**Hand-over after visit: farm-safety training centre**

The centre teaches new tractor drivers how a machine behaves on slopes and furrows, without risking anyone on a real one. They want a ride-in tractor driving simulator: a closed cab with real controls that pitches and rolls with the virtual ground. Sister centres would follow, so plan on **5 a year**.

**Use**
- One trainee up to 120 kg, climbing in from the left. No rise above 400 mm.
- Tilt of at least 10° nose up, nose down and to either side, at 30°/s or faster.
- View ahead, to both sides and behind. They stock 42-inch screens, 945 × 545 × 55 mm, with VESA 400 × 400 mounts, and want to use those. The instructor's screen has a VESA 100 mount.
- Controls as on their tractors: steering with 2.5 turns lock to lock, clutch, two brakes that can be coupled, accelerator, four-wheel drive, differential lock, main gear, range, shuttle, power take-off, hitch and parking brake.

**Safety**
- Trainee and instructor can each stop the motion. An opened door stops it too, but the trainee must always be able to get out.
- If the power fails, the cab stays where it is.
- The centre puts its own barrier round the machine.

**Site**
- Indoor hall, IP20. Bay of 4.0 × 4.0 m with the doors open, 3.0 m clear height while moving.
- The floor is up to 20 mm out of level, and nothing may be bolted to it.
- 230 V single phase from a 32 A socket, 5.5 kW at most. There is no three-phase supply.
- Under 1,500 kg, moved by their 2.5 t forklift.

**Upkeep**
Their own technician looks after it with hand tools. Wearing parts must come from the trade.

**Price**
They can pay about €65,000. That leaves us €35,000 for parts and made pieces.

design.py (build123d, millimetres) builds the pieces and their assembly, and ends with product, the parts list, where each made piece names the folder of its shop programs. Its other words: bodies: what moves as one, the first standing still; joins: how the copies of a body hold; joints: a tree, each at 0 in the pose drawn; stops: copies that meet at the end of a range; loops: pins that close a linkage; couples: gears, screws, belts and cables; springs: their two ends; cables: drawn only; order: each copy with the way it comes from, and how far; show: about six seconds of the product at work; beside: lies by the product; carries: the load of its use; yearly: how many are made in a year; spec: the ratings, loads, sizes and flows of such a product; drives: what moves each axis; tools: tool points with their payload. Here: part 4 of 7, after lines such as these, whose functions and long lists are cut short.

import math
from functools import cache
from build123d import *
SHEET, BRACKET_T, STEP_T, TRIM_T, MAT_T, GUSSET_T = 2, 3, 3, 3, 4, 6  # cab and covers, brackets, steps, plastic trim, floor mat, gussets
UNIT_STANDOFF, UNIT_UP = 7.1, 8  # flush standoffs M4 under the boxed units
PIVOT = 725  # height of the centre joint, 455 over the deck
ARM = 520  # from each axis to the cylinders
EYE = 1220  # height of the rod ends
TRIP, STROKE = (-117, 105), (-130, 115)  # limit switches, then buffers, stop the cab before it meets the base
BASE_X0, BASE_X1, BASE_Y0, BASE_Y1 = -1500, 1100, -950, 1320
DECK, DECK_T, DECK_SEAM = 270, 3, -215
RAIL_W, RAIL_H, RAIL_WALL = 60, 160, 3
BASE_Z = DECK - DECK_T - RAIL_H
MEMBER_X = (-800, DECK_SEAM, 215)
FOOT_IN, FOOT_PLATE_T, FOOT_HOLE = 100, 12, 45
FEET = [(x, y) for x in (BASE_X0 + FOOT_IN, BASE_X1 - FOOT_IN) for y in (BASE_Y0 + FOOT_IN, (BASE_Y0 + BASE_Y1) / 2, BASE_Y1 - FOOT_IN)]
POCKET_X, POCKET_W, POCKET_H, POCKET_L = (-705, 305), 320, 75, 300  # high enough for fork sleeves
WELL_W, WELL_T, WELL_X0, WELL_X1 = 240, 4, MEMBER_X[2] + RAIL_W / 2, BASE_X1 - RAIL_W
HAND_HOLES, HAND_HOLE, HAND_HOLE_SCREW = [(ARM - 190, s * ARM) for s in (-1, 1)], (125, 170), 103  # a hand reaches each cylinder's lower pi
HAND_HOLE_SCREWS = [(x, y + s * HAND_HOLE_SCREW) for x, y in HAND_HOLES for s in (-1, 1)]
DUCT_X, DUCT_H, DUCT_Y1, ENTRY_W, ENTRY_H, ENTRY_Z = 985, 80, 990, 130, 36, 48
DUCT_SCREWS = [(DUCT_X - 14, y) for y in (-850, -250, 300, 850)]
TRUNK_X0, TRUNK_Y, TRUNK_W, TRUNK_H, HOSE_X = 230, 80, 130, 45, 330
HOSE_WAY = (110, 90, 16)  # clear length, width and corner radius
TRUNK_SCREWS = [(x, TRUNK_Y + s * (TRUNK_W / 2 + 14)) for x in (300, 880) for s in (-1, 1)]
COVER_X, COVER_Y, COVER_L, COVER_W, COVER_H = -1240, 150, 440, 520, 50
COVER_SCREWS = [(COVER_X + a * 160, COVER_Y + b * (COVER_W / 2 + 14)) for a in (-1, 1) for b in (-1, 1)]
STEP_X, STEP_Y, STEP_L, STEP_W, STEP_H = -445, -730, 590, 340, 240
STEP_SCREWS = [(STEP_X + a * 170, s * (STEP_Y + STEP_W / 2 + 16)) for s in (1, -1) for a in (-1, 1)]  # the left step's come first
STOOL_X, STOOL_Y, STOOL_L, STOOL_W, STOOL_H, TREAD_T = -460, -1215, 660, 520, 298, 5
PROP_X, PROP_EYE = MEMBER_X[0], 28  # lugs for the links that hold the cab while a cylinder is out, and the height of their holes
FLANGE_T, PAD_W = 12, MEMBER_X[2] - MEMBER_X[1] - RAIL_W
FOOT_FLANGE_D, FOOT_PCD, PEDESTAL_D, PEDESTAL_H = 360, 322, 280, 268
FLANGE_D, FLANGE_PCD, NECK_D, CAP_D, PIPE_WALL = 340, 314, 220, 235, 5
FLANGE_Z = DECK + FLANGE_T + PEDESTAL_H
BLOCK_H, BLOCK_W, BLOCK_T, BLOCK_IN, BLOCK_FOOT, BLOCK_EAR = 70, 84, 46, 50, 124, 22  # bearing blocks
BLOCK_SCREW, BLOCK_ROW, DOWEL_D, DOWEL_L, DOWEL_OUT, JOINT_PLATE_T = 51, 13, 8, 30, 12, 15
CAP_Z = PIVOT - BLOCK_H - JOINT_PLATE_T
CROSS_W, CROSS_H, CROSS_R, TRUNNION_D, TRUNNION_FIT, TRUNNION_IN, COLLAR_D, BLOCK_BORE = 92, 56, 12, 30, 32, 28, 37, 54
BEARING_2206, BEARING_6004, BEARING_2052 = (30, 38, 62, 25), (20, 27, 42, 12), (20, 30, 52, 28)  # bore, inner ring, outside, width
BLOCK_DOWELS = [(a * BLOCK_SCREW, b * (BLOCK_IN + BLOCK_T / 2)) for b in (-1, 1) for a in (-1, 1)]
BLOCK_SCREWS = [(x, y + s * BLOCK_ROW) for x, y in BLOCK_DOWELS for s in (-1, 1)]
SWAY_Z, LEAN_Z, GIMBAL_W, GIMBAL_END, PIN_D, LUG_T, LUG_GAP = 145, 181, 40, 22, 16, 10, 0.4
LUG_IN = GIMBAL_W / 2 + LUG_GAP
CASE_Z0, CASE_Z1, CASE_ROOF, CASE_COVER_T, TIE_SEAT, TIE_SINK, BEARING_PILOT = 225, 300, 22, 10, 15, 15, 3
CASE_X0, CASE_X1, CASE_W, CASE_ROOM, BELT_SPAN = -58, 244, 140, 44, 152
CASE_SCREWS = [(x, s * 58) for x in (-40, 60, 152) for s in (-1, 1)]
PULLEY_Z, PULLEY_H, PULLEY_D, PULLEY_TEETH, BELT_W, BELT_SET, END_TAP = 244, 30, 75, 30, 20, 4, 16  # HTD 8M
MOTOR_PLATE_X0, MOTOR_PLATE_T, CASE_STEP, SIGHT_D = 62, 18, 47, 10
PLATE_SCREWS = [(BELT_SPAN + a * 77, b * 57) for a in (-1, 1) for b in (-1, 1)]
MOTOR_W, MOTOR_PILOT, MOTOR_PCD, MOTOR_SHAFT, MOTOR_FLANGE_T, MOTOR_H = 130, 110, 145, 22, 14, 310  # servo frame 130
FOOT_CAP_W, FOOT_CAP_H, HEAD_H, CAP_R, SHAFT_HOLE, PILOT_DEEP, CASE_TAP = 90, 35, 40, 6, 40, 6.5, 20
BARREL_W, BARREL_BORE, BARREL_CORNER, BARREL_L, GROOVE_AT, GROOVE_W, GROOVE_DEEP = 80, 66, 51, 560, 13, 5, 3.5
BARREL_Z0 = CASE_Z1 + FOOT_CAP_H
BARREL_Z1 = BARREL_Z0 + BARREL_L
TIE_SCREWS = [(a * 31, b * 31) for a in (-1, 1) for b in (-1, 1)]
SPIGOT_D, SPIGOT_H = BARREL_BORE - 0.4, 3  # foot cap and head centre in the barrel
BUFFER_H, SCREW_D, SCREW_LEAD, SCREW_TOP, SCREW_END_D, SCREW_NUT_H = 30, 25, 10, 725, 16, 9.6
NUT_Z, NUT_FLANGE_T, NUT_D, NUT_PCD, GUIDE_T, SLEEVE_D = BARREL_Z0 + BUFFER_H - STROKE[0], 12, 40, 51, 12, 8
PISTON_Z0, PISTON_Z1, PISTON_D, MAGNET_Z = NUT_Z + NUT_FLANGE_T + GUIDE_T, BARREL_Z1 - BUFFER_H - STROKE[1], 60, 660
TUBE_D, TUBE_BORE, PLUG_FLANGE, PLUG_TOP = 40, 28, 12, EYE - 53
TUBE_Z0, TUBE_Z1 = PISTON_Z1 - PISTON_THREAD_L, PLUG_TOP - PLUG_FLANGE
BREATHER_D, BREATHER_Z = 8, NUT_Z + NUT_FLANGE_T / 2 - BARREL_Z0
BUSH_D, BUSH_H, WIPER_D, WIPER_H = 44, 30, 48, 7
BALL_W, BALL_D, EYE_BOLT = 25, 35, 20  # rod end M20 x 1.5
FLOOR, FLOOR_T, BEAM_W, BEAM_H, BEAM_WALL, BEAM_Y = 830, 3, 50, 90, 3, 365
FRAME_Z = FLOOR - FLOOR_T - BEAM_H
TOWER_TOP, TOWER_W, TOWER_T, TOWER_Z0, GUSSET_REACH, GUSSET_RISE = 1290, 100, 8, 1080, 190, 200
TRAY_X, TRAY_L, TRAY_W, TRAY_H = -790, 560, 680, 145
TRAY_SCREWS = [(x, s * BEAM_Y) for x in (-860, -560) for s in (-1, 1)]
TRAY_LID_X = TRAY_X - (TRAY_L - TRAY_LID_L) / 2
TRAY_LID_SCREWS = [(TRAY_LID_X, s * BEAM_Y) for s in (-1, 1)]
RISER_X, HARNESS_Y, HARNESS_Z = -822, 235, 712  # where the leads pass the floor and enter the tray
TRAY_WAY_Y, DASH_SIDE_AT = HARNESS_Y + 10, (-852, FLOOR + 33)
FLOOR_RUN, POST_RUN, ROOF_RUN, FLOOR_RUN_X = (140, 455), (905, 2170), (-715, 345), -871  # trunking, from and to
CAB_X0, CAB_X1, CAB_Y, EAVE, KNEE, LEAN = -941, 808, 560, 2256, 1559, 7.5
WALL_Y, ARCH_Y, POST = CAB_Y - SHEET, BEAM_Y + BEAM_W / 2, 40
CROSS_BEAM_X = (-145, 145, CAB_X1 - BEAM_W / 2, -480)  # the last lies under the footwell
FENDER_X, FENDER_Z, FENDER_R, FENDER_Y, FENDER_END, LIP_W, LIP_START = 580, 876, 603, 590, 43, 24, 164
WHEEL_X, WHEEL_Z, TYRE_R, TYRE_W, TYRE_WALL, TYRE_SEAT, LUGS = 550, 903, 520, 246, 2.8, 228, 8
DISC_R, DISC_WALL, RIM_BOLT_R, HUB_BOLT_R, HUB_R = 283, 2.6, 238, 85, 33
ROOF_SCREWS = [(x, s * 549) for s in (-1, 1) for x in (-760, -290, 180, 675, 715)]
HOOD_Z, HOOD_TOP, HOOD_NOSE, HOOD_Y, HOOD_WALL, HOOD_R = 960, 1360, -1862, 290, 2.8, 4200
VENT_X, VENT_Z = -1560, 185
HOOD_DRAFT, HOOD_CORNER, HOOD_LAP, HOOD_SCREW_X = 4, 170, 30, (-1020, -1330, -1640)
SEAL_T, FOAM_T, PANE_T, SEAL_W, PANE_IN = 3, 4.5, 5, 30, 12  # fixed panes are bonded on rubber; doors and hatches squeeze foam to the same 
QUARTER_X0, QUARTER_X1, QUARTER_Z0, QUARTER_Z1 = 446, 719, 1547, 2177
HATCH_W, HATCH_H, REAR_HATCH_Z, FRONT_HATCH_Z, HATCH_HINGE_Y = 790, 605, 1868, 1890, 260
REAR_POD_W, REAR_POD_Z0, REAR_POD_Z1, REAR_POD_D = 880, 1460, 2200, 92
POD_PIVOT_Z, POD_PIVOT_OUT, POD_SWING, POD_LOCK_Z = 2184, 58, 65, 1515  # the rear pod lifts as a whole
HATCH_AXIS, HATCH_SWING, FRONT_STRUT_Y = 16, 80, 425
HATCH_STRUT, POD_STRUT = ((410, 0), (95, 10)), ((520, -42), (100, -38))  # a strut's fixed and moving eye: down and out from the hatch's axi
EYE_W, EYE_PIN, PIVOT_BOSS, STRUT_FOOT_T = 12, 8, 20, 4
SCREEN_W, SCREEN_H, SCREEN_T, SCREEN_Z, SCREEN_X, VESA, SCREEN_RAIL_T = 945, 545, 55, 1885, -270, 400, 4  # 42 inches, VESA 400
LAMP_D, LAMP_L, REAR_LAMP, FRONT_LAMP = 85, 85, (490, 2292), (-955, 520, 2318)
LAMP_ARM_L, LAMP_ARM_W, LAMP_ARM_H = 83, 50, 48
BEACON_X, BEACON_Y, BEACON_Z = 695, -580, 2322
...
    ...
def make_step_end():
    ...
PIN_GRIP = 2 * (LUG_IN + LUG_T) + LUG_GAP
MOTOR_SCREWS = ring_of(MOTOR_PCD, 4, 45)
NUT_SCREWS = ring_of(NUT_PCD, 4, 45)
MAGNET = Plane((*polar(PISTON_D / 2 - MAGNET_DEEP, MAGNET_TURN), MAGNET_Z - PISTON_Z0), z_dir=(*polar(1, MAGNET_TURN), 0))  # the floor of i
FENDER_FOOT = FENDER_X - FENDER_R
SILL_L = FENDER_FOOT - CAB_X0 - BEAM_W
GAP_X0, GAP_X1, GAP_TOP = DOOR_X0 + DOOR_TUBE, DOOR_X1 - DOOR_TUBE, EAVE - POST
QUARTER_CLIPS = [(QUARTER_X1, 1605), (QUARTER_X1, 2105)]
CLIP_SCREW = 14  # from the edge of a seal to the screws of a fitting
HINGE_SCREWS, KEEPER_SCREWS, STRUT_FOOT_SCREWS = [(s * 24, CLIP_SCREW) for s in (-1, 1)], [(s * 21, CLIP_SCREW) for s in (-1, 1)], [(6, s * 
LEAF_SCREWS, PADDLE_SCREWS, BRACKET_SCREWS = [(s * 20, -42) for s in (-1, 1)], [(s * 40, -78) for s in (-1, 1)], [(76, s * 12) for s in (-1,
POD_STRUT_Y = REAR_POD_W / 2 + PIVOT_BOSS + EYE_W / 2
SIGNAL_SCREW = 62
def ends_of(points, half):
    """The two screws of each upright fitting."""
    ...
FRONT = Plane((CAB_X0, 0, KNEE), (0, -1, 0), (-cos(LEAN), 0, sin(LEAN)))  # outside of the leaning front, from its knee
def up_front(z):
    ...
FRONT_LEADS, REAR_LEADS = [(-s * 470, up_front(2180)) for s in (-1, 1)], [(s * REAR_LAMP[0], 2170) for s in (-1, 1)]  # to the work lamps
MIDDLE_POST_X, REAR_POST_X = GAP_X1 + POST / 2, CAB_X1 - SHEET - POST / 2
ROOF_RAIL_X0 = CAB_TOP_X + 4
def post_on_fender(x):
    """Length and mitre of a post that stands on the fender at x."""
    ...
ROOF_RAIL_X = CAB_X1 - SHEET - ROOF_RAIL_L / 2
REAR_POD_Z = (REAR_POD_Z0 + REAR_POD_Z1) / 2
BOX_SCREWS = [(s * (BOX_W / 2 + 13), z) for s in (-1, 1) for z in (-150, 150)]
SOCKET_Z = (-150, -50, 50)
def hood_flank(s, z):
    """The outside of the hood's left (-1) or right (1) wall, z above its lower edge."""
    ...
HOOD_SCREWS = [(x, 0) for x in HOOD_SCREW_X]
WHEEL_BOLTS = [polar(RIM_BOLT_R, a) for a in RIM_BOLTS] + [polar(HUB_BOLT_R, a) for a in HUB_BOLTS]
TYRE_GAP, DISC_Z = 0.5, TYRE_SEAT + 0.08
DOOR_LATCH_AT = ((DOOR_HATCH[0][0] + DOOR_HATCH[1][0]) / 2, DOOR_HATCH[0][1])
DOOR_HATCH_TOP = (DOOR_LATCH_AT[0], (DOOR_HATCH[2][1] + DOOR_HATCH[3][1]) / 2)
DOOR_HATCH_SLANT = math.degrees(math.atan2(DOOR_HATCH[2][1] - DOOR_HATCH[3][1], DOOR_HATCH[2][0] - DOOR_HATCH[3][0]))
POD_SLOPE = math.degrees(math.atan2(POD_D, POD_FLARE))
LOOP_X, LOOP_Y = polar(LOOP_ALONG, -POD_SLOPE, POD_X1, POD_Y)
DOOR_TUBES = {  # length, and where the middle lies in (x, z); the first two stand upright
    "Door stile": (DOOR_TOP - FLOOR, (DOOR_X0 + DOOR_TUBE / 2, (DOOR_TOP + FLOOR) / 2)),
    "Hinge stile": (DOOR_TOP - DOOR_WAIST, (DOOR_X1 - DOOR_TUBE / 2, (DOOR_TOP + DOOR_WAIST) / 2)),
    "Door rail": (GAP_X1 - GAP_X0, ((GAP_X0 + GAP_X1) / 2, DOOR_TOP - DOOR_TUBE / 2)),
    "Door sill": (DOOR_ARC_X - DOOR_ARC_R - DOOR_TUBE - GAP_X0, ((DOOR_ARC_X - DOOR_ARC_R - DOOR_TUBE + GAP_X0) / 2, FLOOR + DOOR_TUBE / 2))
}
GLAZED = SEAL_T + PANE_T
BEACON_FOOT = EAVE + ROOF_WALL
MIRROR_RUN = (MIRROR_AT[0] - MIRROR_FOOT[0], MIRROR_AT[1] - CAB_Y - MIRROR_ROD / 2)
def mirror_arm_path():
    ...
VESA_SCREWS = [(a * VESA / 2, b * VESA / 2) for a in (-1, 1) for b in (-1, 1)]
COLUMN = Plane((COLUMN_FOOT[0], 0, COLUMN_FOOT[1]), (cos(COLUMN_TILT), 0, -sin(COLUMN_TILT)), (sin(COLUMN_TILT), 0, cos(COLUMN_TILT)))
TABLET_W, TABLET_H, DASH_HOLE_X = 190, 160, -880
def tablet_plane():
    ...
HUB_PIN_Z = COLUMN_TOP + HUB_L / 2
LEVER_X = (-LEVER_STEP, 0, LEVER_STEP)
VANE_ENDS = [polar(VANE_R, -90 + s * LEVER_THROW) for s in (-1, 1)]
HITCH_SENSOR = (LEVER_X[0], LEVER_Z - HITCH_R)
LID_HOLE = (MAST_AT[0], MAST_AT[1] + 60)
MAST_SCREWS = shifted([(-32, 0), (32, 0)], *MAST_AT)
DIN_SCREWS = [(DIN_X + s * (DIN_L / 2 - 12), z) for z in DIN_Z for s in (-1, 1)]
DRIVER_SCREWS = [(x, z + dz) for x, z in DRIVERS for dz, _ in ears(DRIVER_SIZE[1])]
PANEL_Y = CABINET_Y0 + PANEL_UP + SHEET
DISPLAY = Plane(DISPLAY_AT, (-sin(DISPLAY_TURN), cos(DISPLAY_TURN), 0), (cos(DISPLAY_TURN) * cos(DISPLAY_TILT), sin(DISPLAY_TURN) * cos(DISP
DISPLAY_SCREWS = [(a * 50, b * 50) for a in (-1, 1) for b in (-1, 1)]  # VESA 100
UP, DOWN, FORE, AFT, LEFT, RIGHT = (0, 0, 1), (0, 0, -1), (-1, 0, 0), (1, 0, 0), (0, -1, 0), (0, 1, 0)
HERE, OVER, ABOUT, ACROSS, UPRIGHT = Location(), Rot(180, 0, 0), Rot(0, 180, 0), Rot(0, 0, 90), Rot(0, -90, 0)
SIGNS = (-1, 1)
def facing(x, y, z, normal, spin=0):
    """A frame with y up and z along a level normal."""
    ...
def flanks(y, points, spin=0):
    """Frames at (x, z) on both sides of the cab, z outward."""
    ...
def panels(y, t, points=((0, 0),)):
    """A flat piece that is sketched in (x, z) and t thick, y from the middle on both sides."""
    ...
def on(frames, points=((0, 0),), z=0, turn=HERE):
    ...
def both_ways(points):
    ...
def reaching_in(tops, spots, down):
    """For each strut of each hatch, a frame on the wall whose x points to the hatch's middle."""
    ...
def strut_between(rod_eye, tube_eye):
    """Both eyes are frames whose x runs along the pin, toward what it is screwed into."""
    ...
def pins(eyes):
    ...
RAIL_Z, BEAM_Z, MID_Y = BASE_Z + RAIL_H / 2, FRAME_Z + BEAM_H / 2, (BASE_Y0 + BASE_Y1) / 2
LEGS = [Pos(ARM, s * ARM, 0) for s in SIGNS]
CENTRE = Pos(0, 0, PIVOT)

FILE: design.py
TRUNNIONS = [CENTRE * facing(0, 0, 0, way) for way in (LEFT, RIGHT)] + [CENTRE * facing(0, 0, 0, way, 180) for way in (FORE, AFT)]
SWAY_PINS, LEAN_PINS = [leg * Pos(0, 0, SWAY_Z) * END.location for leg in LEGS], [leg * Pos(0, 0, LEAN_Z) * SIDE.location for leg in LEGS]
EYES = [leg * Pos(0, 0, EYE) * END.location for leg in LEGS]
MOTORS = on(LEGS, [(BELT_SPAN, 0)])
SHAFT_ENDS = on(LEGS, [(0, 0), (BELT_SPAN, 0)], PULLEY_Z)
WHEELS = flanks(ARCH_Y + SHEET + TYRE_GAP, [(WHEEL_X, WHEEL_Z)])
HINGES = [Pos(HINGE_X, s * HINGE_Y, z) * (HERE if s < 0 else OVER) for s in SIGNS for z in HINGE_Z]
LATCHES = [Plane((HANDLE_X, s * DOOR_Y, LATCH_Z), AFT, (0, -s, 0)).location for s in SIGNS]
SCREEN_BACK = POD_Y - SHEET - SCREEN_RAIL_T
SCREENS = [facing(SCREEN_X, s * SCREEN_BACK, SCREEN_Z, (0, -s, 0)) for s in SIGNS]
SCREENS += [FRONT.location * Pos(0, up_front(SCREEN_Z), -SHEET - SCREEN_RAIL_T) * ABOUT, facing(CAB_X1 - SHEET - SCREEN_RAIL_T, 0, SCREEN_Z, FORE)]
REAR = facing(CAB_X1, 0, 0, AFT)
FRONT_HATCH, REAR_WINDOW, POD_LOCK = FRONT.location * Pos(0, up_front(FRONT_HATCH_Z)), REAR * Pos(0, REAR_HATCH_Z, REAR_POD_D), REAR * Pos(0, POD_LOCK_Z, REAR_POD_D)
HATCH_TOPS = [facing(DOOR_HATCH_TOP[0], s * POD_Y, DOOR_HATCH_TOP[1], (0, s, 0), -s * DOOR_HATCH_SLANT) for s in SIGNS] + [FRONT_HATCH * Pos(0, HATCH_H / 2)]
STRUT_SPOTS = [[-s * u for u in DOOR_STRUTS] for s in SIGNS] + [[s * FRONT_STRUT_Y for s in SIGNS]]
POD_TOP, POD_SPOTS = [REAR * Pos(0, POD_PIVOT_Z)], [[s * POD_STRUT_Y for s in SIGNS]]
HATCH_HINGES = [top * Pos(s * u, 0) for top, u in zip(HATCH_TOPS, (DOOR_HATCH_HINGE, DOOR_HATCH_HINGE, HATCH_HINGE_Y)) for s in SIGNS]
KEEPERS = flanks(POD_Y, [DOOR_LATCH_AT], 180) + on([FRONT_HATCH * Pos(0, -HATCH_H / 2), REAR * Pos(0, POD_LOCK_Z + CLIP_SCREW)], turn=Rot(0, 0, 180))
STRUT_FEET = reaching_in(HATCH_TOPS, STRUT_SPOTS, HATCH_STRUT[0][0]) + reaching_in(POD_TOP, POD_SPOTS, POD_STRUT[0][0])
STRUT_BRACKETS = reaching_in(HATCH_TOPS, STRUT_SPOTS, HATCH_STRUT[1][0])
POD_PIVOTS = on(reaching_in(POD_TOP, POD_SPOTS, 0), z=POD_PIVOT_OUT)
DAMPER_Z = GAP_TOP - GUSSET_T - PIVOT_BOSS - EYE_W / 2
DAMPER_ANCHORS, DAMPER_EYES = ([Pos(HINGE_X - ahead, s * (HINGE_Y + out), DAMPER_Z) for s in SIGNS] for ahead, out in DOOR_DAMPER)
ROD_EYES = on(STRUT_FEET, z=HATCH_AXIS) + on(DAMPER_EYES, turn=UPRIGHT)  # of three hatches, the rear pod and the doors
TUBE_EYES = on(STRUT_BRACKETS, z=HATCH_AXIS + HATCH_STRUT[1][1]) + on(reaching_in(POD_TOP, POD_SPOTS, POD_STRUT[1][0]), z=POD_PIVOT_OUT + POD_STRUT[1][1]) + on(DAMPER_ANCHORS, turn=UPRIGHT)
STRUTS = list(map(strut_between, ROD_EYES, TUBE_EYES))
CLIPS = [facing(x, s * CAB_Y, z, (0, s, 0), s * 90) for s in SIGNS for x, z in QUARTER_CLIPS]
SIGNALS = on(FRONT.location, [(-s * SIGNAL_Y, up_front(INDICATOR_Z)) for s in SIGNS]) + on(REAR, [(s * SIGNAL_Y, TAIL_Z) for s in SIGNS])
LAMPS = [facing(FRONT_LAMP[0], s * FRONT_LAMP[1], FRONT_LAMP[2], FORE) for s in SIGNS] + [facing(CAB_X1 + 3, s * REAR_LAMP[0], REAR_LAMP[1], AFT) for s in SIGNS]
BEACON = Pos(BEACON_X, BEACON_Y - 8, BEACON_Z)
MIRROR_ARMS = [Pos(MIRROR_FOOT[0], s * (CAB_Y + MIRROR_ROD / 2), MIRROR_FOOT[1]) * Rot(0, 0, s * math.degrees(math.atan2(MIRROR_RUN[1], MIRROR_RUN[0]))) for s in SIGNS]
MIRRORS = [facing(*(arm * Pos(mirror_arm_path()[-1])).position + Vector(0, 0, 40), (-cos(35), -s * sin(35), 0)) for s, arm in zip(SIGNS, MIRROR_ARMS)]
VENTS = [Pos(VENT_X, s * (HOOD_Y - VENT_Z * tan(HOOD_DRAFT)), HOOD_Z + VENT_Z) * Rot(s * HOOD_DRAFT, 0, 0) * SIDE.offset(-1.5 - 1.5 * s).location for s in SIGNS]
GRABS = [facing(GRAB_AT[0], s * CAB_Y, GRAB_AT[1], (0, s, 0), s * 4) for s in SIGNS]
INTERLOCKS = [facing(GAP_X0, s * (y - INTERLOCK_W / 2), INTERLOCK_Z, AFT) for y in (WALL_Y, DOOR_Y) for s in SIGNS]  # on the posts, then on the doors
STEERING = COLUMN.location
PEDAL_AT = [facing(x, y, FLOOR + PEDAL_Z, LEFT) for x, y in PEDALS.values()]
PEDAL_SPRINGS = [Pos(x + SPRING_X, y, FLOOR) for x, y in PEDALS.values()]
CONSOLES = [facing(CONSOLE_X, s * CONSOLE_Y, FLOOR, (0, -s, 0)) for s in SIGNS]
STATIONS = on(CONSOLES, [(x, LEVER_Z) for x in LEVER_X])
LEVER_AT = STATIONS[:4] + STATIONS[5:]  # the gear stick stands outside the right console's middle
DETENTED = LEVER_AT[:3] + LEVER_AT[4:]
GEAR = Pos(CONSOLE_X, CONSOLE_Y + CHEEK_T + GEAR_OUT, FLOOR + GEAR_Z)
BRAKE_LATCH = PEDAL_AT[2] * Pos(*BRAKE_BOLT_AT, -PEDAL_T / 2) * OVER
SENSOR_BOXES = on(CONSOLES, [SENSOR_BOX_AT], -CHEEK_T, OVER)
SEAT = Pos(SEAT_X, 0, FLOOR + SEAT_BOX_H)
TRAY = Pos(TRAY_X, 0, FRAME_Z - TRAY_H)
SPEAKER_AT = [facing(CAB_X1 - UNIT_UP, y, z, FORE) for y, z in SPEAKERS]
SWITCH_PANELS = on(HERE, both_ways([(0, SWITCH_PANEL_Y)]))
SWITCH_AT = [Pos(x, s * (SWITCH_PANEL_Y + y), SWITCH_PANEL_Z) for s in SIGNS for x, y in SWITCH_HOLES]
DESK = [facing(CABINET_X1, *at, AFT) for at in DESK_CONTROLS]
LID = Pos(0, 0, CABINET_TOP)
ISOLATOR, KEY_SWITCH = facing(CABINET_X1, *ISOLATOR_AT, AFT), facing(LOCK_AT[0], CABINET_Y0, LOCK_AT[1], LEFT)
GLANDS = [facing(CABINET_X0, *at, FORE) for at in (INLET_AT, GATE_INLET)]
MAST = LID * Pos(*MAST_AT)
CLAMPS = [Pos(CLAMP_X[0], TRUNK_Y, DECK)] + [Pos(x, HARNESS_Y + 9, HARNESS_Z + HOSE_UP) * ABOUT for x in CLAMP_X[1:]]
FANS = [facing(x, CABINET_Y1, FAN_Z, LEFT) for x in FAN_X] + [facing(CAB_X0 + SHEET, *CAB_FAN, AFT)]
BOSSES = [Pos(*CABINET_EARTH, DECK + SHEET), Pos(*BASE_EARTH, DECK), Pos(*FRAME_EARTH, FLOOR - FLOOR_T) * OVER] + on(flanks(DOOR_Y, [DOOR_EARTH]) + flanks(WALL_Y - POST, [(MIDDLE_POST_X, POST_EARTH_Z)]), turn=ABOUT)
COMPUTER = Pos(*COMPUTER_AT, DECK + SHEET)


def in_cabinet(points, y, spin=0):
    return [facing(x, y, z, RIGHT, spin) for x, z in points]


AT = {
    "Side rail": [Pos((BASE_X0 + BASE_X1) / 2, y, RAIL_Z) * Rot(0, 0, a) for y, a in ((BASE_Y0 + RAIL_W / 2, 0), (BASE_Y1 - RAIL_W / 2, 180))],
    "End rail": [Pos(x, MID_Y, RAIL_Z) * Rot(0, 0, a) for x, a in ((BASE_X0 + RAIL_W / 2, -90), (BASE_X1 - RAIL_W / 2, 90))],
    "Cross member": on(HERE, [(x, MID_Y) for x in MEMBER_X], RAIL_Z, ACROSS),
    "Well": on(HERE, both_ways([(WELL_X0, ARM)]), BASE_Z),
    "Well lug": [pin * Pos(0, 0, z) for pin in SWAY_PINS for z in (-LUG_IN - LUG_T, LUG_IN)],
    "Prop lug": [facing(PROP_X, s * (CAB_Y - BEAM_W / 2) + LUG_T / 2, z, LEFT, spin) for z, spin in ((DECK, 0), (FRAME_Z, 180)) for s in SIGNS],  # on the deck, then under the sills
    "Pedestal pad": [Pos(0, 0, DECK - FLANGE_T)],

    "Foot plate": on(HERE, FEET, BASE_Z + 6),
    "Foot gusset": [facing(x, MID_Y, BASE_Z + 6 + FOOT_PLATE_T, way) * Pos(0, 0, z) for x, way in ((BASE_X0 + RAIL_W, LEFT), (BASE_X1 - RAIL_W, RIGHT)) for z in (-28 - GUSSET_T, 28)],
    "Fork pocket": on(HERE, [(x, y) for y in (BASE_Y0 + POCKET_L / 2, BASE_Y1 - POCKET_L / 2) for x in POCKET_X], BASE_Z - POCKET_H),
    "Front deck": [Pos(0, 0, DECK - DECK_T)],
    "Rear deck": [Pos(0, 0, DECK - DECK_T)],
    "Levelling foot": on(HERE, FEET),
    "Foot nut": on(HERE, FEET, BASE_Z + 6 - HEX[20][2]),
    "Rear duct": [Pos(0, 0, DECK)],
    "Duct cap": [Pos(0, 0, DECK) * SIDE.offset(-BASE_Y0 - SHEET).location],
    "Centre duct": [Pos(0, TRUNK_Y, DECK + TRUNK_H) * OVER],
    "Duct edging": [Pos(HOSE_X, TRUNK_Y, DECK + TRUNK_H)],
    "Front cover": [Pos(COVER_X, COVER_Y, DECK + COVER_H) * OVER],
    "Fixed step": [Pos(STEP_X, STEP_Y, DECK + STEP_H) * OVER, Pos(STEP_X, -STEP_Y, DECK + STEP_H) * ABOUT],
    "Hand hole cover": on(HERE, HAND_HOLES, DECK),
    "Deck screw": on(HERE, DUCT_SCREWS + TRUNK_SCREWS + COVER_SCREWS + HAND_HOLE_SCREWS, DECK + SHEET) + on(HERE, STEP_SCREWS, DECK + STEP_T),
    "Loose step": [Pos(STOOL_X, STOOL_Y)],
    "Step end": on(Pos(STOOL_X, STOOL_Y), [(-STOOL_L / 2, 0), (STOOL_L / 2 - STEP_T, 0)], 0, END.location),
    "Step rib": on(Pos(STOOL_X, STOOL_Y), [(s * STOOL_L / 6 - STEP_T / 2, 0) for s in SIGNS], STOOL_H - STEP_T, END.location),
    "Step tread": [Pos(STOOL_X, STOOL_Y, STOOL_H)],
    # Pedestal and centre joint
    "Foot flange": [Pos(0, 0, DECK)],
    "Pedestal tube": [Pos(0, 0, DECK + FLANGE_T)],
    "Pedestal flange": [Pos(0, 0, FLANGE_Z), Pos(0, 0, FLANGE_Z + FLANGE_T)],
    "Pedestal bolt": on(HERE, ring_of(FOOT_PCD, 8, 22.5), DECK + FLANGE_T),
    "Neck": [Pos(0, 0, FLANGE_Z + 2 * FLANGE_T)],
    "Neck cap": [Pos(0, 0, CAP_Z)],
    "Flange bolt": on(HERE, ring_of(FLANGE_PCD, 6), FLANGE_Z + 2 * FLANGE_T),
    "Flange nut": on(HERE, ring_of(FLANGE_PCD, 6), FLANGE_Z, OVER),
    "Cross": [CENTRE],
    "Trunnion": on(TRUNNIONS, z=CROSS_W / 2),
    "Joint bearing inner": on(TRUNNIONS, z=BLOCK_IN),
    "Joint bearing outer": on(TRUNNIONS, z=BLOCK_IN),
    "Bearing block": on(TRUNNIONS, z=BLOCK_IN),
    "Block screw": on(HERE, BLOCK_SCREWS, PIVOT - BLOCK_H + BLOCK_EAR) + on(HERE, [p[::-1] for p in BLOCK_SCREWS], PIVOT + BLOCK_H - BLOCK_EAR, OVER),
    "Block dowel": on(HERE, BLOCK_DOWELS, PIVOT - BLOCK_H - DOWEL_OUT) + on(HERE, [p[::-1] for p in BLOCK_DOWELS], PIVOT + BLOCK_H + DOWEL_OUT, OVER),
    # Electric cylinders
    "Gimbal block": on(LEGS, z=SWAY_Z),
    "Sway bush": on(SWAY_PINS, z=-GIMBAL_W / 2),
    "Lean bush": on(LEAN_PINS, z=-GIMBAL_W / 2),
    "Gimbal pin": on(SWAY_PINS + LEAN_PINS, z=LUG_IN + LUG_T),
    "Pin clip": on(SWAY_PINS + on(LEAN_PINS, turn=ACROSS), z=LUG_IN + LUG_T - PIN_GRIP - 1.32),
    "Cover lug": [pin * Pos(0, 0, z) for pin in LEAN_PINS for z in (-LUG_IN - LUG_T, LUG_IN)],
    "Case cover": on(LEGS, z=CASE_Z0 - CASE_COVER_T),
    "Case screw": on(LEGS, CASE_SCREWS, CASE_Z0 - CASE_COVER_T, OVER),
    "Belt case": on(LEGS, z=CASE_Z0),
    "Motor plate": on(LEGS, z=CASE_Z1 - MOTOR_PLATE_T),
    "Jack bolt": [leg * facing(CASE_STEP + HEX[6][1], 0, CASE_Z1 - MOTOR_PLATE_T / 2, FORE) for leg in LEGS],
    "Plate washer": on(LEGS, PLATE_SCREWS, CASE_Z1),
    "Plate screw": on(LEGS, PLATE_SCREWS, CASE_Z1 + 1.6),
    "Foot cap": on(LEGS, z=CASE_Z1),
    "Screw bearing inner": on(LEGS, z=CASE_Z1 - BEARING_PILOT),
    "Screw bearing outer": on(LEGS, z=CASE_Z1 - BEARING_PILOT),
    "Ball screw": on(LEGS, z=CASE_Z1),
    "Screw nut": on(LEGS, z=CASE_Z1 - BEARING_PILOT - SCREW_NUT_H),
    "Screw pulley": on(LEGS, z=PULLEY_Z),
    "Motor pulley": on(MOTORS, z=PULLEY_Z),
    "Pulley washer": on(SHAFT_ENDS, turn=OVER),
    "Pulley screw": on(SHAFT_ENDS, z=-3, turn=OVER),
    "Toothed belt": on(LEGS, z=PULLEY_Z + (PULLEY_H - BELT_W) / 2),
    "Servomotor": on(MOTORS, z=CASE_Z1),
    "Motor rotor": on(MOTORS, z=CASE_Z1),
    "Motor screw": on(MOTORS, MOTOR_SCREWS, CASE_Z1 + MOTOR_FLANGE_T),
    "Barrel": on(LEGS, z=BARREL_Z0),
    "Foot screw": on(LEGS, TIE_SCREWS, CASE_Z1 - TIE_SEAT, OVER),
    "Lower buffer": on(LEGS, z=BARREL_Z0 + SPIGOT_H),
    "Upper buffer": on(LEGS, z=BARREL_Z1 - BUFFER_H),
    "Ball nut": on(LEGS, z=NUT_Z),
    "Piston guide": on(LEGS, z=NUT_Z + NUT_FLANGE_T),
    "Piston": on(LEGS, z=PISTON_Z0),
    "Piston magnet": on(LEGS, z=PISTON_Z0, turn=MAGNET.location),
    "Guide sleeve": on(LEGS, NUT_SCREWS, NUT_Z + NUT_FLANGE_T),
    "Nut screw": on(LEGS, NUT_SCREWS, NUT_Z + 5.5, OVER),
    "Thrust tube": on(LEGS, z=TUBE_Z0),
    "Tube plug": on(LEGS, z=TUBE_Z1),
    "Cylinder head": on(LEGS, z=BARREL_Z1),
    "Head bush": on(LEGS, z=BARREL_Z1),
    "Wiper": on(LEGS, z=BARREL_Z1 + HEAD_H - WIPER_H),
    "Head screw": on(LEGS, TIE_SCREWS, BARREL_Z1 + HEAD_H),
    "Limit switch": [leg * facing(-GROOVE_AT, GROOVE_DEEP - BARREL_W / 2, MAGNET_Z + trip, LEFT) for leg in LEGS for trip in TRIP],
    "Breather": [leg * facing(-BARREL_W / 2, 0, BARREL_Z0 + BREATHER_Z, FORE) for leg in LEGS],
    "Jam nut": on(LEGS, z=PLUG_TOP),
    "Rod end": on(LEGS, z=EYE),
    "Rod end ball": on(LEGS, z=EYE),
    "Eye spacer": [eye * Pos(0, 0, z) for eye in EYES for z in (-BEAM_W / 2, BALL_W / 2)],
    "Eye bolt": on(EYES, z=BEAM_W / 2 + TOWER_T),
    "Eye nut": on(EYES, z=-BEAM_W / 2 - TOWER_T, turn=OVER),
    # Moving frame
    "Front beam": [Pos(CAB_X0 + BEAM_W / 2, 0, BEAM_Z) * ACROSS],
    "Long beam": on(HERE, both_ways([((CAB_X0 + BEAM_W + CAB_X1) / 2, BEAM_Y)]), BEAM_Z),
    "Cross beam": on(HERE, [(x, 0) for x in CROSS_BEAM_X], BEAM_Z, ACROSS),
    "Tower beam": [Pos(ARM, 0, BEAM_Z) * ACROSS],
    "Sill": on(HERE, both_ways([(FENDER_FOOT - SILL_L / 2, CAB_Y - BEAM_W / 2)]), BEAM_Z),
    "Sill stub": on(HERE, both_ways([(FENDER_FOOT - BEAM_W / 2, (CAB_Y - BEAM_W + ARCH_Y) / 2)]), BEAM_Z, ACROSS),
    "Hood beam": on(HERE, both_ways([((CAB_X0 + HOOD_NOSE + HOOD_CORNER) / 2, HOOD_Y - 10)]), FLOOR - FLOOR_T - POST / 2),
    "Centre plate": [Pos(0, 0, PIVOT + BLOCK_H)],
    "Floor": [Pos(0, 0, FLOOR - FLOOR_T)],
    "Tower post": on(HERE, both_ways([(ARM, ARCH_Y - TOWER_W / 2)]), (FLOOR - FLOOR_T + TOWER_TOP) / 2, UPRIGHT),
    "Tower gusset": [facing(ARM, s * (BEAM_Y - BEAM_W / 2), FLOOR, (-s, 0, 0)) * Pos(0, 0, z) for s in SIGNS for z in (-BEAM_W / 2 - GUSSET_T, BEAM_W / 2)],
    "Tower plate": [facing(ARM, s * ARM, EYE, (s, 0, 0)) * Pos(0, 0, z) for s in SIGNS for z in (-BEAM_W / 2 - TOWER_T, BEAM_W / 2)],
    # Cab shell
    "Arch wall": panels(ARCH_Y, SHEET),
    "Wheel stay": on(WHEELS, WHEEL_BOLTS[:2], -TYRE_GAP),
    "Fender": panels(ARCH_Y + SHEET, FENDER_Y - ARCH_Y - 2 * SHEET, [(FENDER_X, FENDER_Z)]),
    "Fender lip": panels(FENDER_Y - SHEET, SHEET, [(FENDER_X, FENDER_Z)]),
    "Side wall": panels(WALL_Y, SHEET),
    "Front wall": [HERE],
    "Rear wall": [REAR * Pos(0, 0, -SHEET)],
    "Front post": on(HERE, both_ways([(GAP_X0 - POST / 2, WALL_Y - POST / 2)]), (FLOOR + GAP_TOP) / 2, UPRIGHT),
    "Middle post": on(HERE, both_ways([(MIDDLE_POST_X, WALL_Y - POST / 2)]), GAP_TOP - post_on_fender(MIDDLE_POST_X)[0] / 2, Plane((0, 0, 0), UP, LEFT).location),
    "Rear post": on(HERE, both_ways([(REAR_POST_X, WALL_Y - POST / 2)]), GAP_TOP - post_on_fender(REAR_POST_X)[0] / 2, Plane((0, 0, 0), UP, LEFT).location),
    "Roof rail": on(HERE, both_ways([(ROOF_RAIL_X, WALL_Y - POST / 2)]), EAVE - POST / 2),
    "Roof bar": on(HERE, [(ROOF_RAIL_X0 + POST / 2 + 2, 0), (REAR_POST_X, 0)], EAVE - POST / 2, ACROSS),
    "Screen rail": on(SCREENS, [(s * VESA / 2, 0) for s in SIGNS], -SCREEN_RAIL_T),
    "Rear pod": [REAR * Pos(0, REAR_POD_Z, REAR_POD_D) * ABOUT],
    "Pod lug": panels(REAR_POD_W / 2 + PIVOT_BOSS + 0.3, LUG_T, [(CAB_X1 + POD_PIVOT_OUT, POD_PIVOT_Z)]),
    "Pivot boss": on(pins(POD_PIVOTS + TUBE_EYES[6:]), z=-PIVOT_BOSS),
    "Pod pivot": pins(POD_PIVOTS),
    "Corner plate": panels(CAB_Y, BRACKET_T),
    "Rear visor": [REAR * Pos(0, REAR_POD_Z1 + 64, 45) * ABOUT],
    "Front lamp bracket": on(HERE, both_ways([(0, FRONT_LAMP[1])])),
    "Lamp gusset": panels(FRONT_LAMP[1] + LAMP_ARM_W / 2, BRACKET_T, [FRONT_LAMP[::2]]),
    "Rear lamp bracket": on(LAMPS[2:], z=-3),
    "Mirror arm": MIRROR_ARMS,
    "Grab foot": on(GRABS, [(0, s * GRAB_L / 2) for s in SIGNS]),
    "Grab rail": on(GRABS, z=BRACKET_T),
    "Hinge backing": [Pos(MIDDLE_POST_X + POST, s * (WALL_Y - POST / 2), z) * UPRIGHT for s in SIGNS for z in HINGE_Z],
    "Hinge post": HINGES,
    "Door stop": HINGES,
    "Striker": [facing(GAP_X0, s * STRIKER_Y, LATCH_Z, AFT) for s in SIGNS],
    "Hood base": [Pos(0, 0, HOOD_Z + HOOD_LAP) * OVER],
    "Hood": [Pos(0, 0, HOOD_Z)],
    "Hood vent": VENTS,
    "Hood screw": on([Pos(0, 0, HOOD_Z) * hood_flank(s, HOOD_LAP / 2).location for s in SIGNS], HOOD_SCREWS),
    "Roof": [Pos(0, 0, EAVE)],
    "Roof screw": [Pos(x, y, BEACON_FOOT + (SHEET if (x, y) in ROOF_SCREWS[3:5] else 0)) for x, y in ROOF_SCREWS],
    "Half tyre": WHEELS,
    "Wheel disc": on(WHEELS, z=DISC_Z),
    "Stay bolt": on(WHEELS, WHEEL_BOLTS[:2], DISC_Z + DISC_WALL),
    "Wheel bolt": on(WHEELS, WHEEL_BOLTS[2:], DISC_Z + DISC_WALL),
    "Wheel washer": on(WHEELS, WHEEL_BOLTS[2:], TYRE_SEAT - TYRE_WALL, OVER),
    "Wheel nut": on(WHEELS, WHEEL_BOLTS[2:], TYRE_SEAT - TYRE_WALL - 1.6, OVER),
    "Junction box": [REAR * Pos(0, BOX_Z, BOX_D) * ABOUT],
    "Box socket": on(REAR, [(0, BOX_Z + z) for z in SOCKET_Z], BOX_D),
    "Socket nut": on(REAR, [(0, BOX_Z + z) for z in SOCKET_Z], BOX_D - SHEET, OVER),
    "Box screw": on(REAR, shifted(BOX_SCREWS, 0, BOX_Z), SHEET),
    # Doors
    "Door skin": panels(DOOR_Y, SHEET),
    "Left pod": [SIDE.offset(POD_Y).location],
    "Right pod": [SIDE.offset(-POD_Y).location],
    "Door stile": on(panels(DOOR_Y - DOOR_TUBE / 2, 0, [DOOR_TUBES["Door stile"][1]]), turn=ACROSS),
    "Hinge stile": on(panels(DOOR_Y - DOOR_TUBE / 2, 0, [DOOR_TUBES["Hinge stile"][1]]), turn=ACROSS),
    "Door rail": panels(DOOR_Y - DOOR_TUBE / 2, 0, [DOOR_TUBES["Door rail"][1], (DOOR_TUBES["Door rail"][1][0], DOOR_WAIST + DOOR_TUBE / 2)]),
    "Door sill": panels(DOOR_Y - DOOR_TUBE / 2, 0, [DOOR_TUBES["Door sill"][1]]),
    "Door bow": panels(DOOR_Y - DOOR_TUBE / 2, 0, [(DOOR_ARC_X, DOOR_ARC_Z)]),
    "Hinge leaf": HINGES,
    "Door handle": flanks(DOOR_Y + SHEET, [(HANDLE_X, HANDLE_Z)]),
    "Door latch": LATCHES,
    "Latch screw": on(LATCHES, [(0, s * HANDLE_SCREW) for s in SIGNS], 6),
    "Handle screw": on(flanks(DOOR_Y, [(HANDLE_X, HANDLE_Z + HANDLE_TAIL)]), turn=OVER),
    "Damper plate": [at * Pos(0, 0, EYE_W / 2 + PIVOT_BOSS) * Rot(0, 0, 90 - 90 * s) for s, at in zip(SIGNS, DAMPER_ANCHORS)],
    "Damper screw": on(HERE, both_ways([(x, WALL_Y - POST / 2) for x in DAMPER_SCREW_X]), GAP_TOP - GUSSET_T, OVER),
    "Damper lug": [at * Pos(0, 0, (EYE_W + LUG_T) / 2) * turn for at, turn in zip(DAMPER_EYES, (OVER, HERE))],
    "Door damper": STRUTS[8:],
    "Damper rod": STRUTS[8:],
    "Pod grommet": [Plane((LOOP_X, s * LOOP_Y, LOOP_Z), (0, 0, s), (sin(POD_SLOPE), s * cos(POD_SLOPE), 0)).location for s in SIGNS],
    "Switch plate": INTERLOCKS,
    "Door switch": on(INTERLOCKS[:2], z=GUSSET_T),
    "Door magnet": on(INTERLOCKS[2:], z=GUSSET_T),
    "Switch screw": on(INTERLOCKS, INTERLOCK_SCREWS, GUSSET_T + INTERLOCK_SEAT),
    "Door seal": panels(CAB_Y, FOAM_T),
    "Door bumper": flanks(CAB_Y, [(540, 2236)]),
    # Glazing, monitors and fittings
    "Door hatch seal": panels(POD_Y, FOAM_T),
    "Door hatch pane": panels(POD_Y + SEAL_T, PANE_T),
    "Low window seal": panels(DOOR_Y + SHEET, SEAL_T),
    "Low window pane": panels(DOOR_Y + SHEET + SEAL_T, PANE_T),
    "Quarter seal": panels(CAB_Y, SEAL_T),
    "Quarter pane": panels(CAB_Y + SEAL_T, PANE_T),
    "End hatch seal": [FRONT_HATCH],
    "End hatch pane": on(FRONT_HATCH, z=SEAL_T),
    "Rear seal": [REAR_WINDOW],
    "Rear pane": on(REAR_WINDOW, z=SEAL_T),
    "Corner seal": on(REAR, [(s * (WALL_Y - 13), 1845) for s in SIGNS]) + on(REAR, [(0, REAR_POD_Z0 + 11)], turn=ACROSS),
    "Cab monitor": SCREENS,
    "Monitor screw": on(SCREENS, VESA_SCREWS, -SCREEN_RAIL_T, OVER),
    "Hatch hinge": HATCH_HINGES,
    "Hatch leaf": HATCH_HINGES,
    "Hinge screw": on(HATCH_HINGES, HINGE_SCREWS, GLAZED),
    "Hatch latch": KEEPERS[:3],
    "Hatch keeper": KEEPERS[:3],
    "Pod lock": [POD_LOCK],
    "Pod keeper": KEEPERS[3:],
    "Catch screw": on(KEEPERS, KEEPER_SCREWS, GLAZED),
    "Gas strut": STRUTS[:6],
    "Strut rod": STRUTS[:6],
    "Pod strut": STRUTS[6:8],
    "Pod strut rod": STRUTS[6:8],
    "Strut foot": STRUT_FEET,
    "Strut bracket": STRUT_BRACKETS,
    "Rod pivot": pins(ROD_EYES),
    "Tube pivot": pins(TUBE_EYES),
    "Pane screw": [at for k in range(3) for frames, screws in ((HATCH_HINGES[2 * k:2 * k + 2], LEAF_SCREWS), (STRUT_BRACKETS[2 * k:2 * k + 2], BRACKET_SCREWS), (KEEPERS[k], PADDLE_SCREWS))
                   for at in on(frames, screws, SEAL_T, OVER)],
    "Strut screw": on(STRUT_FEET, STRUT_FOOT_SCREWS, STRUT_FOOT_T),
    "Quarter clip": CLIPS,
    "Clip screw": on(CLIPS, [(0, CLIP_SCREW)], GLAZED),
    "Quarter knob": flanks(CAB_Y + GLAZED, [(QUARTER_X0 + 44, 1857), (QUARTER_X0 + 36, QUARTER_Z0 + 40)]),
    "Indicator": SIGNALS[:2],
    "Tail lamp": SIGNALS[2:],
    "Signal screw": on(SIGNALS, ends_of([(0, 0)], SIGNAL_SCREW), GLAZED),
    "Grommet": flanks(CAB_Y, [LOOP_WALL]) + on(FRONT.location, FRONT_LEADS) + on(REAR, REAR_LEADS),
    "Work lamp": LAMPS,
    "Lamp lens": on(LAMPS, z=LAMP_L - 5),
    "Lamp screw": on(LAMPS, z=-3, turn=OVER),
    "Beacon bracket": [Pos(BEACON_X, 0, BEACON_FOOT)],
    "Beacon base": [BEACON],
    "Beacon dome": [BEACON * Pos(0, 0, 24)],
    "Beacon screw": [BEACON * Pos(0, 0, -SHEET) * OVER],
    "Mirror head": MIRRORS,
    "Mirror glass": MIRRORS,
    # Driver's place
    "Dash": [HERE],
    "Dash side": panels(DASH_Y - SHEET, SHEET),
    "Dash side edging": flanks(DASH_Y, [DASH_SIDE_AT]),
    "Dash top edging": [Pos(DASH_HOLE_X, 0, DASH_TOP[1] + SHEET / 2)],
    "Floor edging": [Pos(RISER_X, 0, FLOOR)],
    "Floor trunking": [Pos(FLOOR_RUN_X, s * FLOOR_RUN[0], FLOOR) * Rot(0, 0, 90 * s) for s in SIGNS],
    "Post trunking": [Plane((GAP_X0 - POST / 2, s * (WALL_Y - POST), POST_RUN[0]), UP, (0, -s, 0)).location for s in SIGNS],
    "Roof trunking": [Plane((ROOF_RUN[0], s * (WALL_Y - POST), EAVE - POST / 2), AFT, (0, -s, 0)).location for s in SIGNS],
    "Switch panel": SWITCH_PANELS,
    "Column plate": [STEERING],
    "Column tube": on(STEERING, z=COLUMN_PLATE_T),
    "Column screw": on(STEERING, COLUMN_SCREWS, COLUMN_PLATE_T),
    "Feedback unit": [STEERING],
    "Feedback shaft": [STEERING],
    "Feedback screw": on(STEERING, FEEDBACK_SCREWS, COLUMN_PLATE_T),
    "Column joint": [STEERING * Rot(0, 0, -90)],
    "Joint screw": [STEERING * Pos(0, -SHAFT_END_D / 2 - 6, z) * SIDE.location for z in JOINT_SCREW_Z],
    "Steering shaft": [STEERING],
    "Column bearing inner": [STEERING * Pos(0, 0, COLUMN_TOP - k * BEARING_6004[3]) for k in (2, 1)],
    "Column bearing outer": [STEERING * Pos(0, 0, COLUMN_TOP - k * BEARING_6004[3]) for k in (2, 1)],
    "Steering wheel": on(STEERING, z=COLUMN_TOP),
    "Hub pin": on(STEERING, [(-20, 0)], HUB_PIN_Z, END.location),
    "Tablet": [tablet_plane().location],
    "Tablet screw": on(tablet_plane().location, ears(TABLET_W), 3),
    "Selector switch": SWITCH_AT[:3] + SWITCH_AT[4:],
    "Stop button": [SWITCH_AT[3], DESK[0]],
    "Ring nut": on([*SWITCH_AT, *DESK, ISOLATOR, POD_LOCK], z=-SHEET, turn=OVER),
    "Pedal cheek": on(PEDAL_AT, z=-PEDAL_OFF - PEDAL_T),
    "Pedal arm": PEDAL_AT,
    "Brake latch": [BRAKE_LATCH],
    "Brake bolt": [BRAKE_LATCH],
    "Pedal pad": [at * Plane((*PAD_AT, 0), UP, (*polar(1, PAD_TILT), 0)).location for at in PEDAL_AT],
    "Pedal hub": on(PEDAL_AT, z=0.1 - PEDAL_OFF),
    "Pedal pivot": on(PEDAL_AT, z=-PEDAL_OFF),
    "Pedal pivot nut": on(PEDAL_AT, z=-PEDAL_OFF - PEDAL_T, turn=OVER),
    "Pedal stop": on(PEDAL_AT, [(PEDAL_STOP_R, 0)], -PEDAL_OFF - PEDAL_T),
    "Pedal sensor": on(PEDAL_AT, [PEDAL_SENSOR], -PEDAL_T / 2 - 2, OVER),
    "Pedal sensor nut": on(PEDAL_AT, [PEDAL_SENSOR], -PEDAL_OFF - PEDAL_T, OVER),
    "Pedal spring": PEDAL_SPRINGS,
    "Spring seat screw": PEDAL_SPRINGS,
    "Console cheek": CONSOLES,
    "Console cover": on(CONSOLES, [(0, CONSOLE_H / 2)], CONSOLE_D, ABOUT),
    "Console screw": on(CONSOLES, CONSOLE_SCREWS, SHEET),
    "Lever": on(LEVER_AT[::2], z=NYLON_T),
    "Cranked lever": on(LEVER_AT[1], z=NYLON_T),
    "Hitch lever": on(LEVER_AT[3], z=NYLON_T),
    "Hitch sensor": on(CONSOLES[1], [HITCH_SENSOR], turn=OVER),
    "Hitch sensor nut": on(CONSOLES[1], [HITCH_SENSOR], -CHEEK_T, OVER),
    "Gear gate": [GEAR],
    "Gear rocker": [GEAR],
    "Gear stick": [GEAR],
    "Gate screw": on(CONSOLES[1], shifted(GEAR_SCREWS, 0, GEAR_Z)),
    "Lever grip": [at * Pos(0, CRANK_AT, NYLON_T + LEVER_T / 2) * Rot(-90 - CRANK * (n == 1), 0, 0) * Pos(0, 0, LEVER_L - CRANK_AT) for n, at in enumerate(LEVER_AT)],
    "Inner washer": LEVER_AT,
    "Outer washer": on(LEVER_AT, z=NYLON_T + LEVER_T),
    "Wave washer": on(LEVER_AT, z=2 * NYLON_T + LEVER_T + 0.15),
    "Lever pivot": LEVER_AT,
    "Lever pivot nut": on(LEVER_AT, z=-CHEEK_T, turn=OVER),

    "Ball plunger": on(LEVER_AT, [(0, -DETENT_R)], NYLON_T - PLUNGER_GAP),
    "Plunger nut": on(LEVER_AT, [(0, -DETENT_R)], -CHEEK_T, OVER),
    "Lever sensor": on(DETENTED, VANE_ENDS, NYLON_T - SENSOR_GAP, OVER),
    "Lever sensor nut": on(DETENTED, VANE_ENDS, -CHEEK_T, OVER),
    "Sensor box": SENSOR_BOXES,
    "Sensor box screw": on(SENSOR_BOXES, ears(SENSOR_BOX[0]), 3),
    "Floor grommet": on(HERE, TRUNK_DROPS, FLOOR),
    "Floor mat": [Pos(0, 0, FLOOR)],
    "Seat box": [SEAT * OVER],
    "Seat": [SEAT],
    "Seat screw": on(SEAT, SEAT_SCREWS, 4),
    "Speaker": SPEAKER_AT,
    "Speaker screw": on(SPEAKER_AT, ears(110), 3),
    "Equipment tray": [TRAY],
    "Tray edging": [facing(TRAY_X + TRAY_L / 2, s * TRAY_WAY_Y, HARNESS_Z, AFT) for s in SIGNS],
    "Tray lid": [Pos(TRAY_LID_X, 0, FRAME_Z)],
    "Lid screw": on(HERE, TRAY_LID_SCREWS, FRAME_Z + SHEET),
    "Tray screw": on(HERE, TRAY_SCREWS, FRAME_Z - SHEET, OVER),
    **{name: on(TRAY, [at], UNIT_UP) for name, (at, _) in TRAY_UNITS.items()},
    "Unit screw": on(TRAY, [p for at, size in TRAY_UNITS.values() for p in shifted(ears(size[0]), *at)], UNIT_UP + 3),
    "Board standoff": on(TRAY, shifted(BOARD_SCREWS, *BOARD_AT)),
    "Input board": on(TRAY, [BOARD_AT], BOARD_UP),
    "Board screw": on(TRAY, shifted(BOARD_SCREWS, *BOARD_AT), BOARD_UP + BOARD_T),
    # Cabinet
    "Cabinet shell": [HERE],
    "Cabinet floor": [Pos(0, 0, DECK)],
    "Cabinet lid": on(LID, z=-SHEET),
    "Mast plate": on(LID, z=-SHEET - GUSSET_T),
    "Cabinet screw": on(HERE, CABINET_SCREWS, DECK + SHEET),
    "Panel standoff": in_cabinet(PANEL_SCREWS, CABINET_Y0),
    "Mounting panel": [SIDE.offset(-PANEL_Y).location],
    "Panel screw": in_cabinet(PANEL_SCREWS, PANEL_Y),
    "Servo driver": in_cabinet(DRIVERS, PANEL_Y, 90),
    "Driver screw": in_cabinet(DRIVER_SCREWS, PANEL_Y + 3),
    "Top hat rail": in_cabinet([(DIN_X, z) for z in DIN_Z], PANEL_Y),
    "Rail screw": in_cabinet(DIN_SCREWS, PANEL_Y + 1),
    **{name: in_cabinet([(x, DIN_Z[rail])], PANEL_Y) for name, (x, rail, _) in MODULES.items()},
    "Computer": [COMPUTER],
    "Computer screw": on(COMPUTER, ears(COMPUTER_SIZE[0]), 3),
    "Isolator": [ISOLATOR],
    "Reset button": [DESK[1]],
    "Keyboard socket": [DESK[2]],
    "Cable gland": GLANDS,
    "Gland nut": on(GLANDS, z=-SHEET, turn=OVER),
    "Earth boss": BOSSES,
    "Bond screw": on(BOSSES, z=BOSS_H),
    "Key switch": [KEY_SWITCH],
    "Key switch nut": on(KEY_SWITCH, z=-SHEET, turn=OVER),
    "Earth screw": in_cabinet([PANEL_EARTH], PANEL_Y) + on(TRAY, [TRAY_EARTH], SHEET),
    "Cabinet cover": [SIDE.offset(-BASE_Y1).location],
    "Cover screw": in_cabinet(DOOR_SCREWS, BASE_Y1),
    "Fan": FANS,
    "Fan screw": on(FANS, FAN_HOLES, -SHEET, OVER),
    "Mast foot": [MAST],
    "Mast screw": on(LID, MAST_SCREWS, 8),
    "Mast": [MAST],
    "Monitor arm": [MAST],
    "Mast set screw": [MAST * facing(-MAST_D / 2 - 8, 0, z, FORE) for z in FOOT_LOCK_Z + COLLAR_LOCK_Z],
    "Instructor monitor": [DISPLAY.location],
    "Display screw": on(DISPLAY.location, DISPLAY_SCREWS, -4, OVER),
    "Lid grommet": on(LID, [LID_HOLE]),
    "Clamp plate": CLAMPS,
    "Hose clamp": CLAMPS,
    "Clamp screw": on(CLAMPS, CLAMP_SCREWS, CLAMP_SEAT),
    "Cable entry": [facing(DUCT_X, s * ARM, DECK + ENTRY_Z, FORE) for s in SIGNS],
}
CLINCHED = {  # the sheet, the screws that go into its nuts, and what lies between their heads and the sheet
    "Hood base": (AT["Hood screw"], HOOD_WALL + 0.02), "Rear wall": (AT["Box screw"], SHEET), "Dash": (AT["Column screw"], COLUMN_PLATE_T), "Equipment tray": (AT["Earth screw"][1:], 0),
    "Cabinet shell": (AT["Cover screw"], SHEET), "Mounting panel": (AT["Earth screw"][:1], 0),
}
AT["Clinch nut"] = [at for screws, grip in CLINCHED.values() for at in on(screws, z=-grip - SHEET, turn=OVER)]
AT["Unit standoff"] = on(AT["Speaker screw"] + AT["Unit screw"], z=-3 - UNIT_UP)


def under(name, first, last, grip=GLAZED):
    """The face of the sheet that these screws go into."""
    return on(AT[name][first - 1:last], z=-grip)


RIVETED = {  # for each size of rivet nut: the sheets and tubes that hold some, and where
    4: {"Left pod-1": under("Hinge screw", 1, 4) + under("Catch screw", 1, 2) + under("Strut screw", 1, 4, STRUT_FOOT_T),
        "Right pod-1": under("Hinge screw", 5, 8) + under("Catch screw", 3, 4) + under("Strut screw", 5, 8, STRUT_FOOT_T),
        "Front wall-1": under("Hinge screw", 9, 12) + under("Catch screw", 5, 6) + under("Strut screw", 9, 12, STRUT_FOOT_T) + under("Signal screw", 1, 4),
        "Rear wall-1": under("Catch screw", 7, 8) + under("Strut screw", 13, 16, STRUT_FOOT_T) + under("Signal screw", 5, 8),
        "Side wall-1": under("Clip screw", 1, 2), "Side wall-2": under("Clip screw", 3, 4), "Dash-1": under("Tablet screw", 1, 2, 3),
        "Mounting panel-1": in_cabinet(DRIVER_SCREWS + DIN_SCREWS, PANEL_Y), "Cabinet floor-1": on(COMPUTER, ears(COMPUTER_SIZE[0]))},
    5: {"Front deck-1": on(HERE, COVER_SCREWS + STEP_SCREWS, DECK), "Rear deck-1": on(HERE, DUCT_SCREWS + TRUNK_SCREWS + HAND_HOLE_SCREWS, DECK),
        "Roof rail-1": on(HERE, ROOF_SCREWS[:5], EAVE), "Roof rail-2": on(HERE, ROOF_SCREWS[5:], EAVE), "Equipment tray-1": on(HERE, TRAY_LID_SCREWS, FRAME_Z)},
    6: {"Rear deck-1": on(HERE, CABINET_SCREWS, DECK), "Floor-1": PEDAL_SPRINGS, "Seat box-1": on(SEAT, SEAT_SCREWS),
        "Roof rail-1": under("Damper screw", 1, 3, GUSSET_T), "Roof rail-2": under("Damper screw", 4, 6, GUSSET_T),
        "Long beam-1": on(HERE, TRAY_SCREWS[::2], FRAME_Z, OVER), "Long beam-2": on(HERE, TRAY_SCREWS[1::2], FRAME_Z, OVER)},
}
AT |= {f"Rivet nut M{d}": [at for places in sheets.values() for at in places] for d, sheets in RIVETED.items()}

if __name__ == "__main__":
    assembly = Compound(children=[
        *[place * make_side_rail() for place in AT["Side rail"]],  # Side rail
        *[place * make_end_rail() for place in AT["End rail"]],  # End rail
        *[place * make_cross_member() for place in AT["Cross member"]],  # Cross member
        *[place * make_well() for place in AT["Well"]],  # Well
        *[place * make_well_lug() for place in AT["Well lug"]],  # Well lug
        *[place * make_prop_lug() for place in AT["Prop lug"]],  # Prop lug
        *[place * make_pedestal_pad() for place in AT["Pedestal pad"]],  # Pedestal pad
        *[place * make_foot_plate() for place in AT["Foot plate"]],  # Foot plate
        *[place * make_foot_gusset() for place in AT["Foot gusset"]],  # Foot gusset
        *[place * make_fork_pocket() for place in AT["Fork pocket"]],  # Fork pocket
        *[place * make_front_deck() for place in AT["Front deck"]],  # Front deck
        *[place * make_rear_deck() for place in AT["Rear deck"]],  # Rear deck
        *[place * make_levelling_foot() for place in AT["Levelling foot"]],  # Levelling foot
        *[place * make_nut(20) for place in AT["Foot nut"]],  # Foot nut
        *[place * make_rear_duct() for place in AT["Rear duct"]],  # Rear duct
        *[place * make_duct_cap() for place in AT["Duct cap"]],  # Duct cap
        *[place * make_centre_duct() for place in AT["Centre duct"]],  # Centre duct
        *[place * make_edging(HOSE_WAY) for place in AT["Duct edging"]],  # Duct edging
        *[place * make_front_cover() for place in AT["Front cover"]],  # Front cover
        *[place * make_fixed_step() for place in AT["Fixed step"]],  # Fixed step
        *[place * make_hand_hole_cover() for place in AT["Hand hole cover"]],  # Hand hole cover
        *[place * make_button_screw(5, 16) for place in AT["Deck screw"]],  # Deck screw
        *[place * make_loose_step() for place in AT["Loose step"]],  # Loose step
        *[place * make_step_end() for place in AT["Step end"]],  # Step end
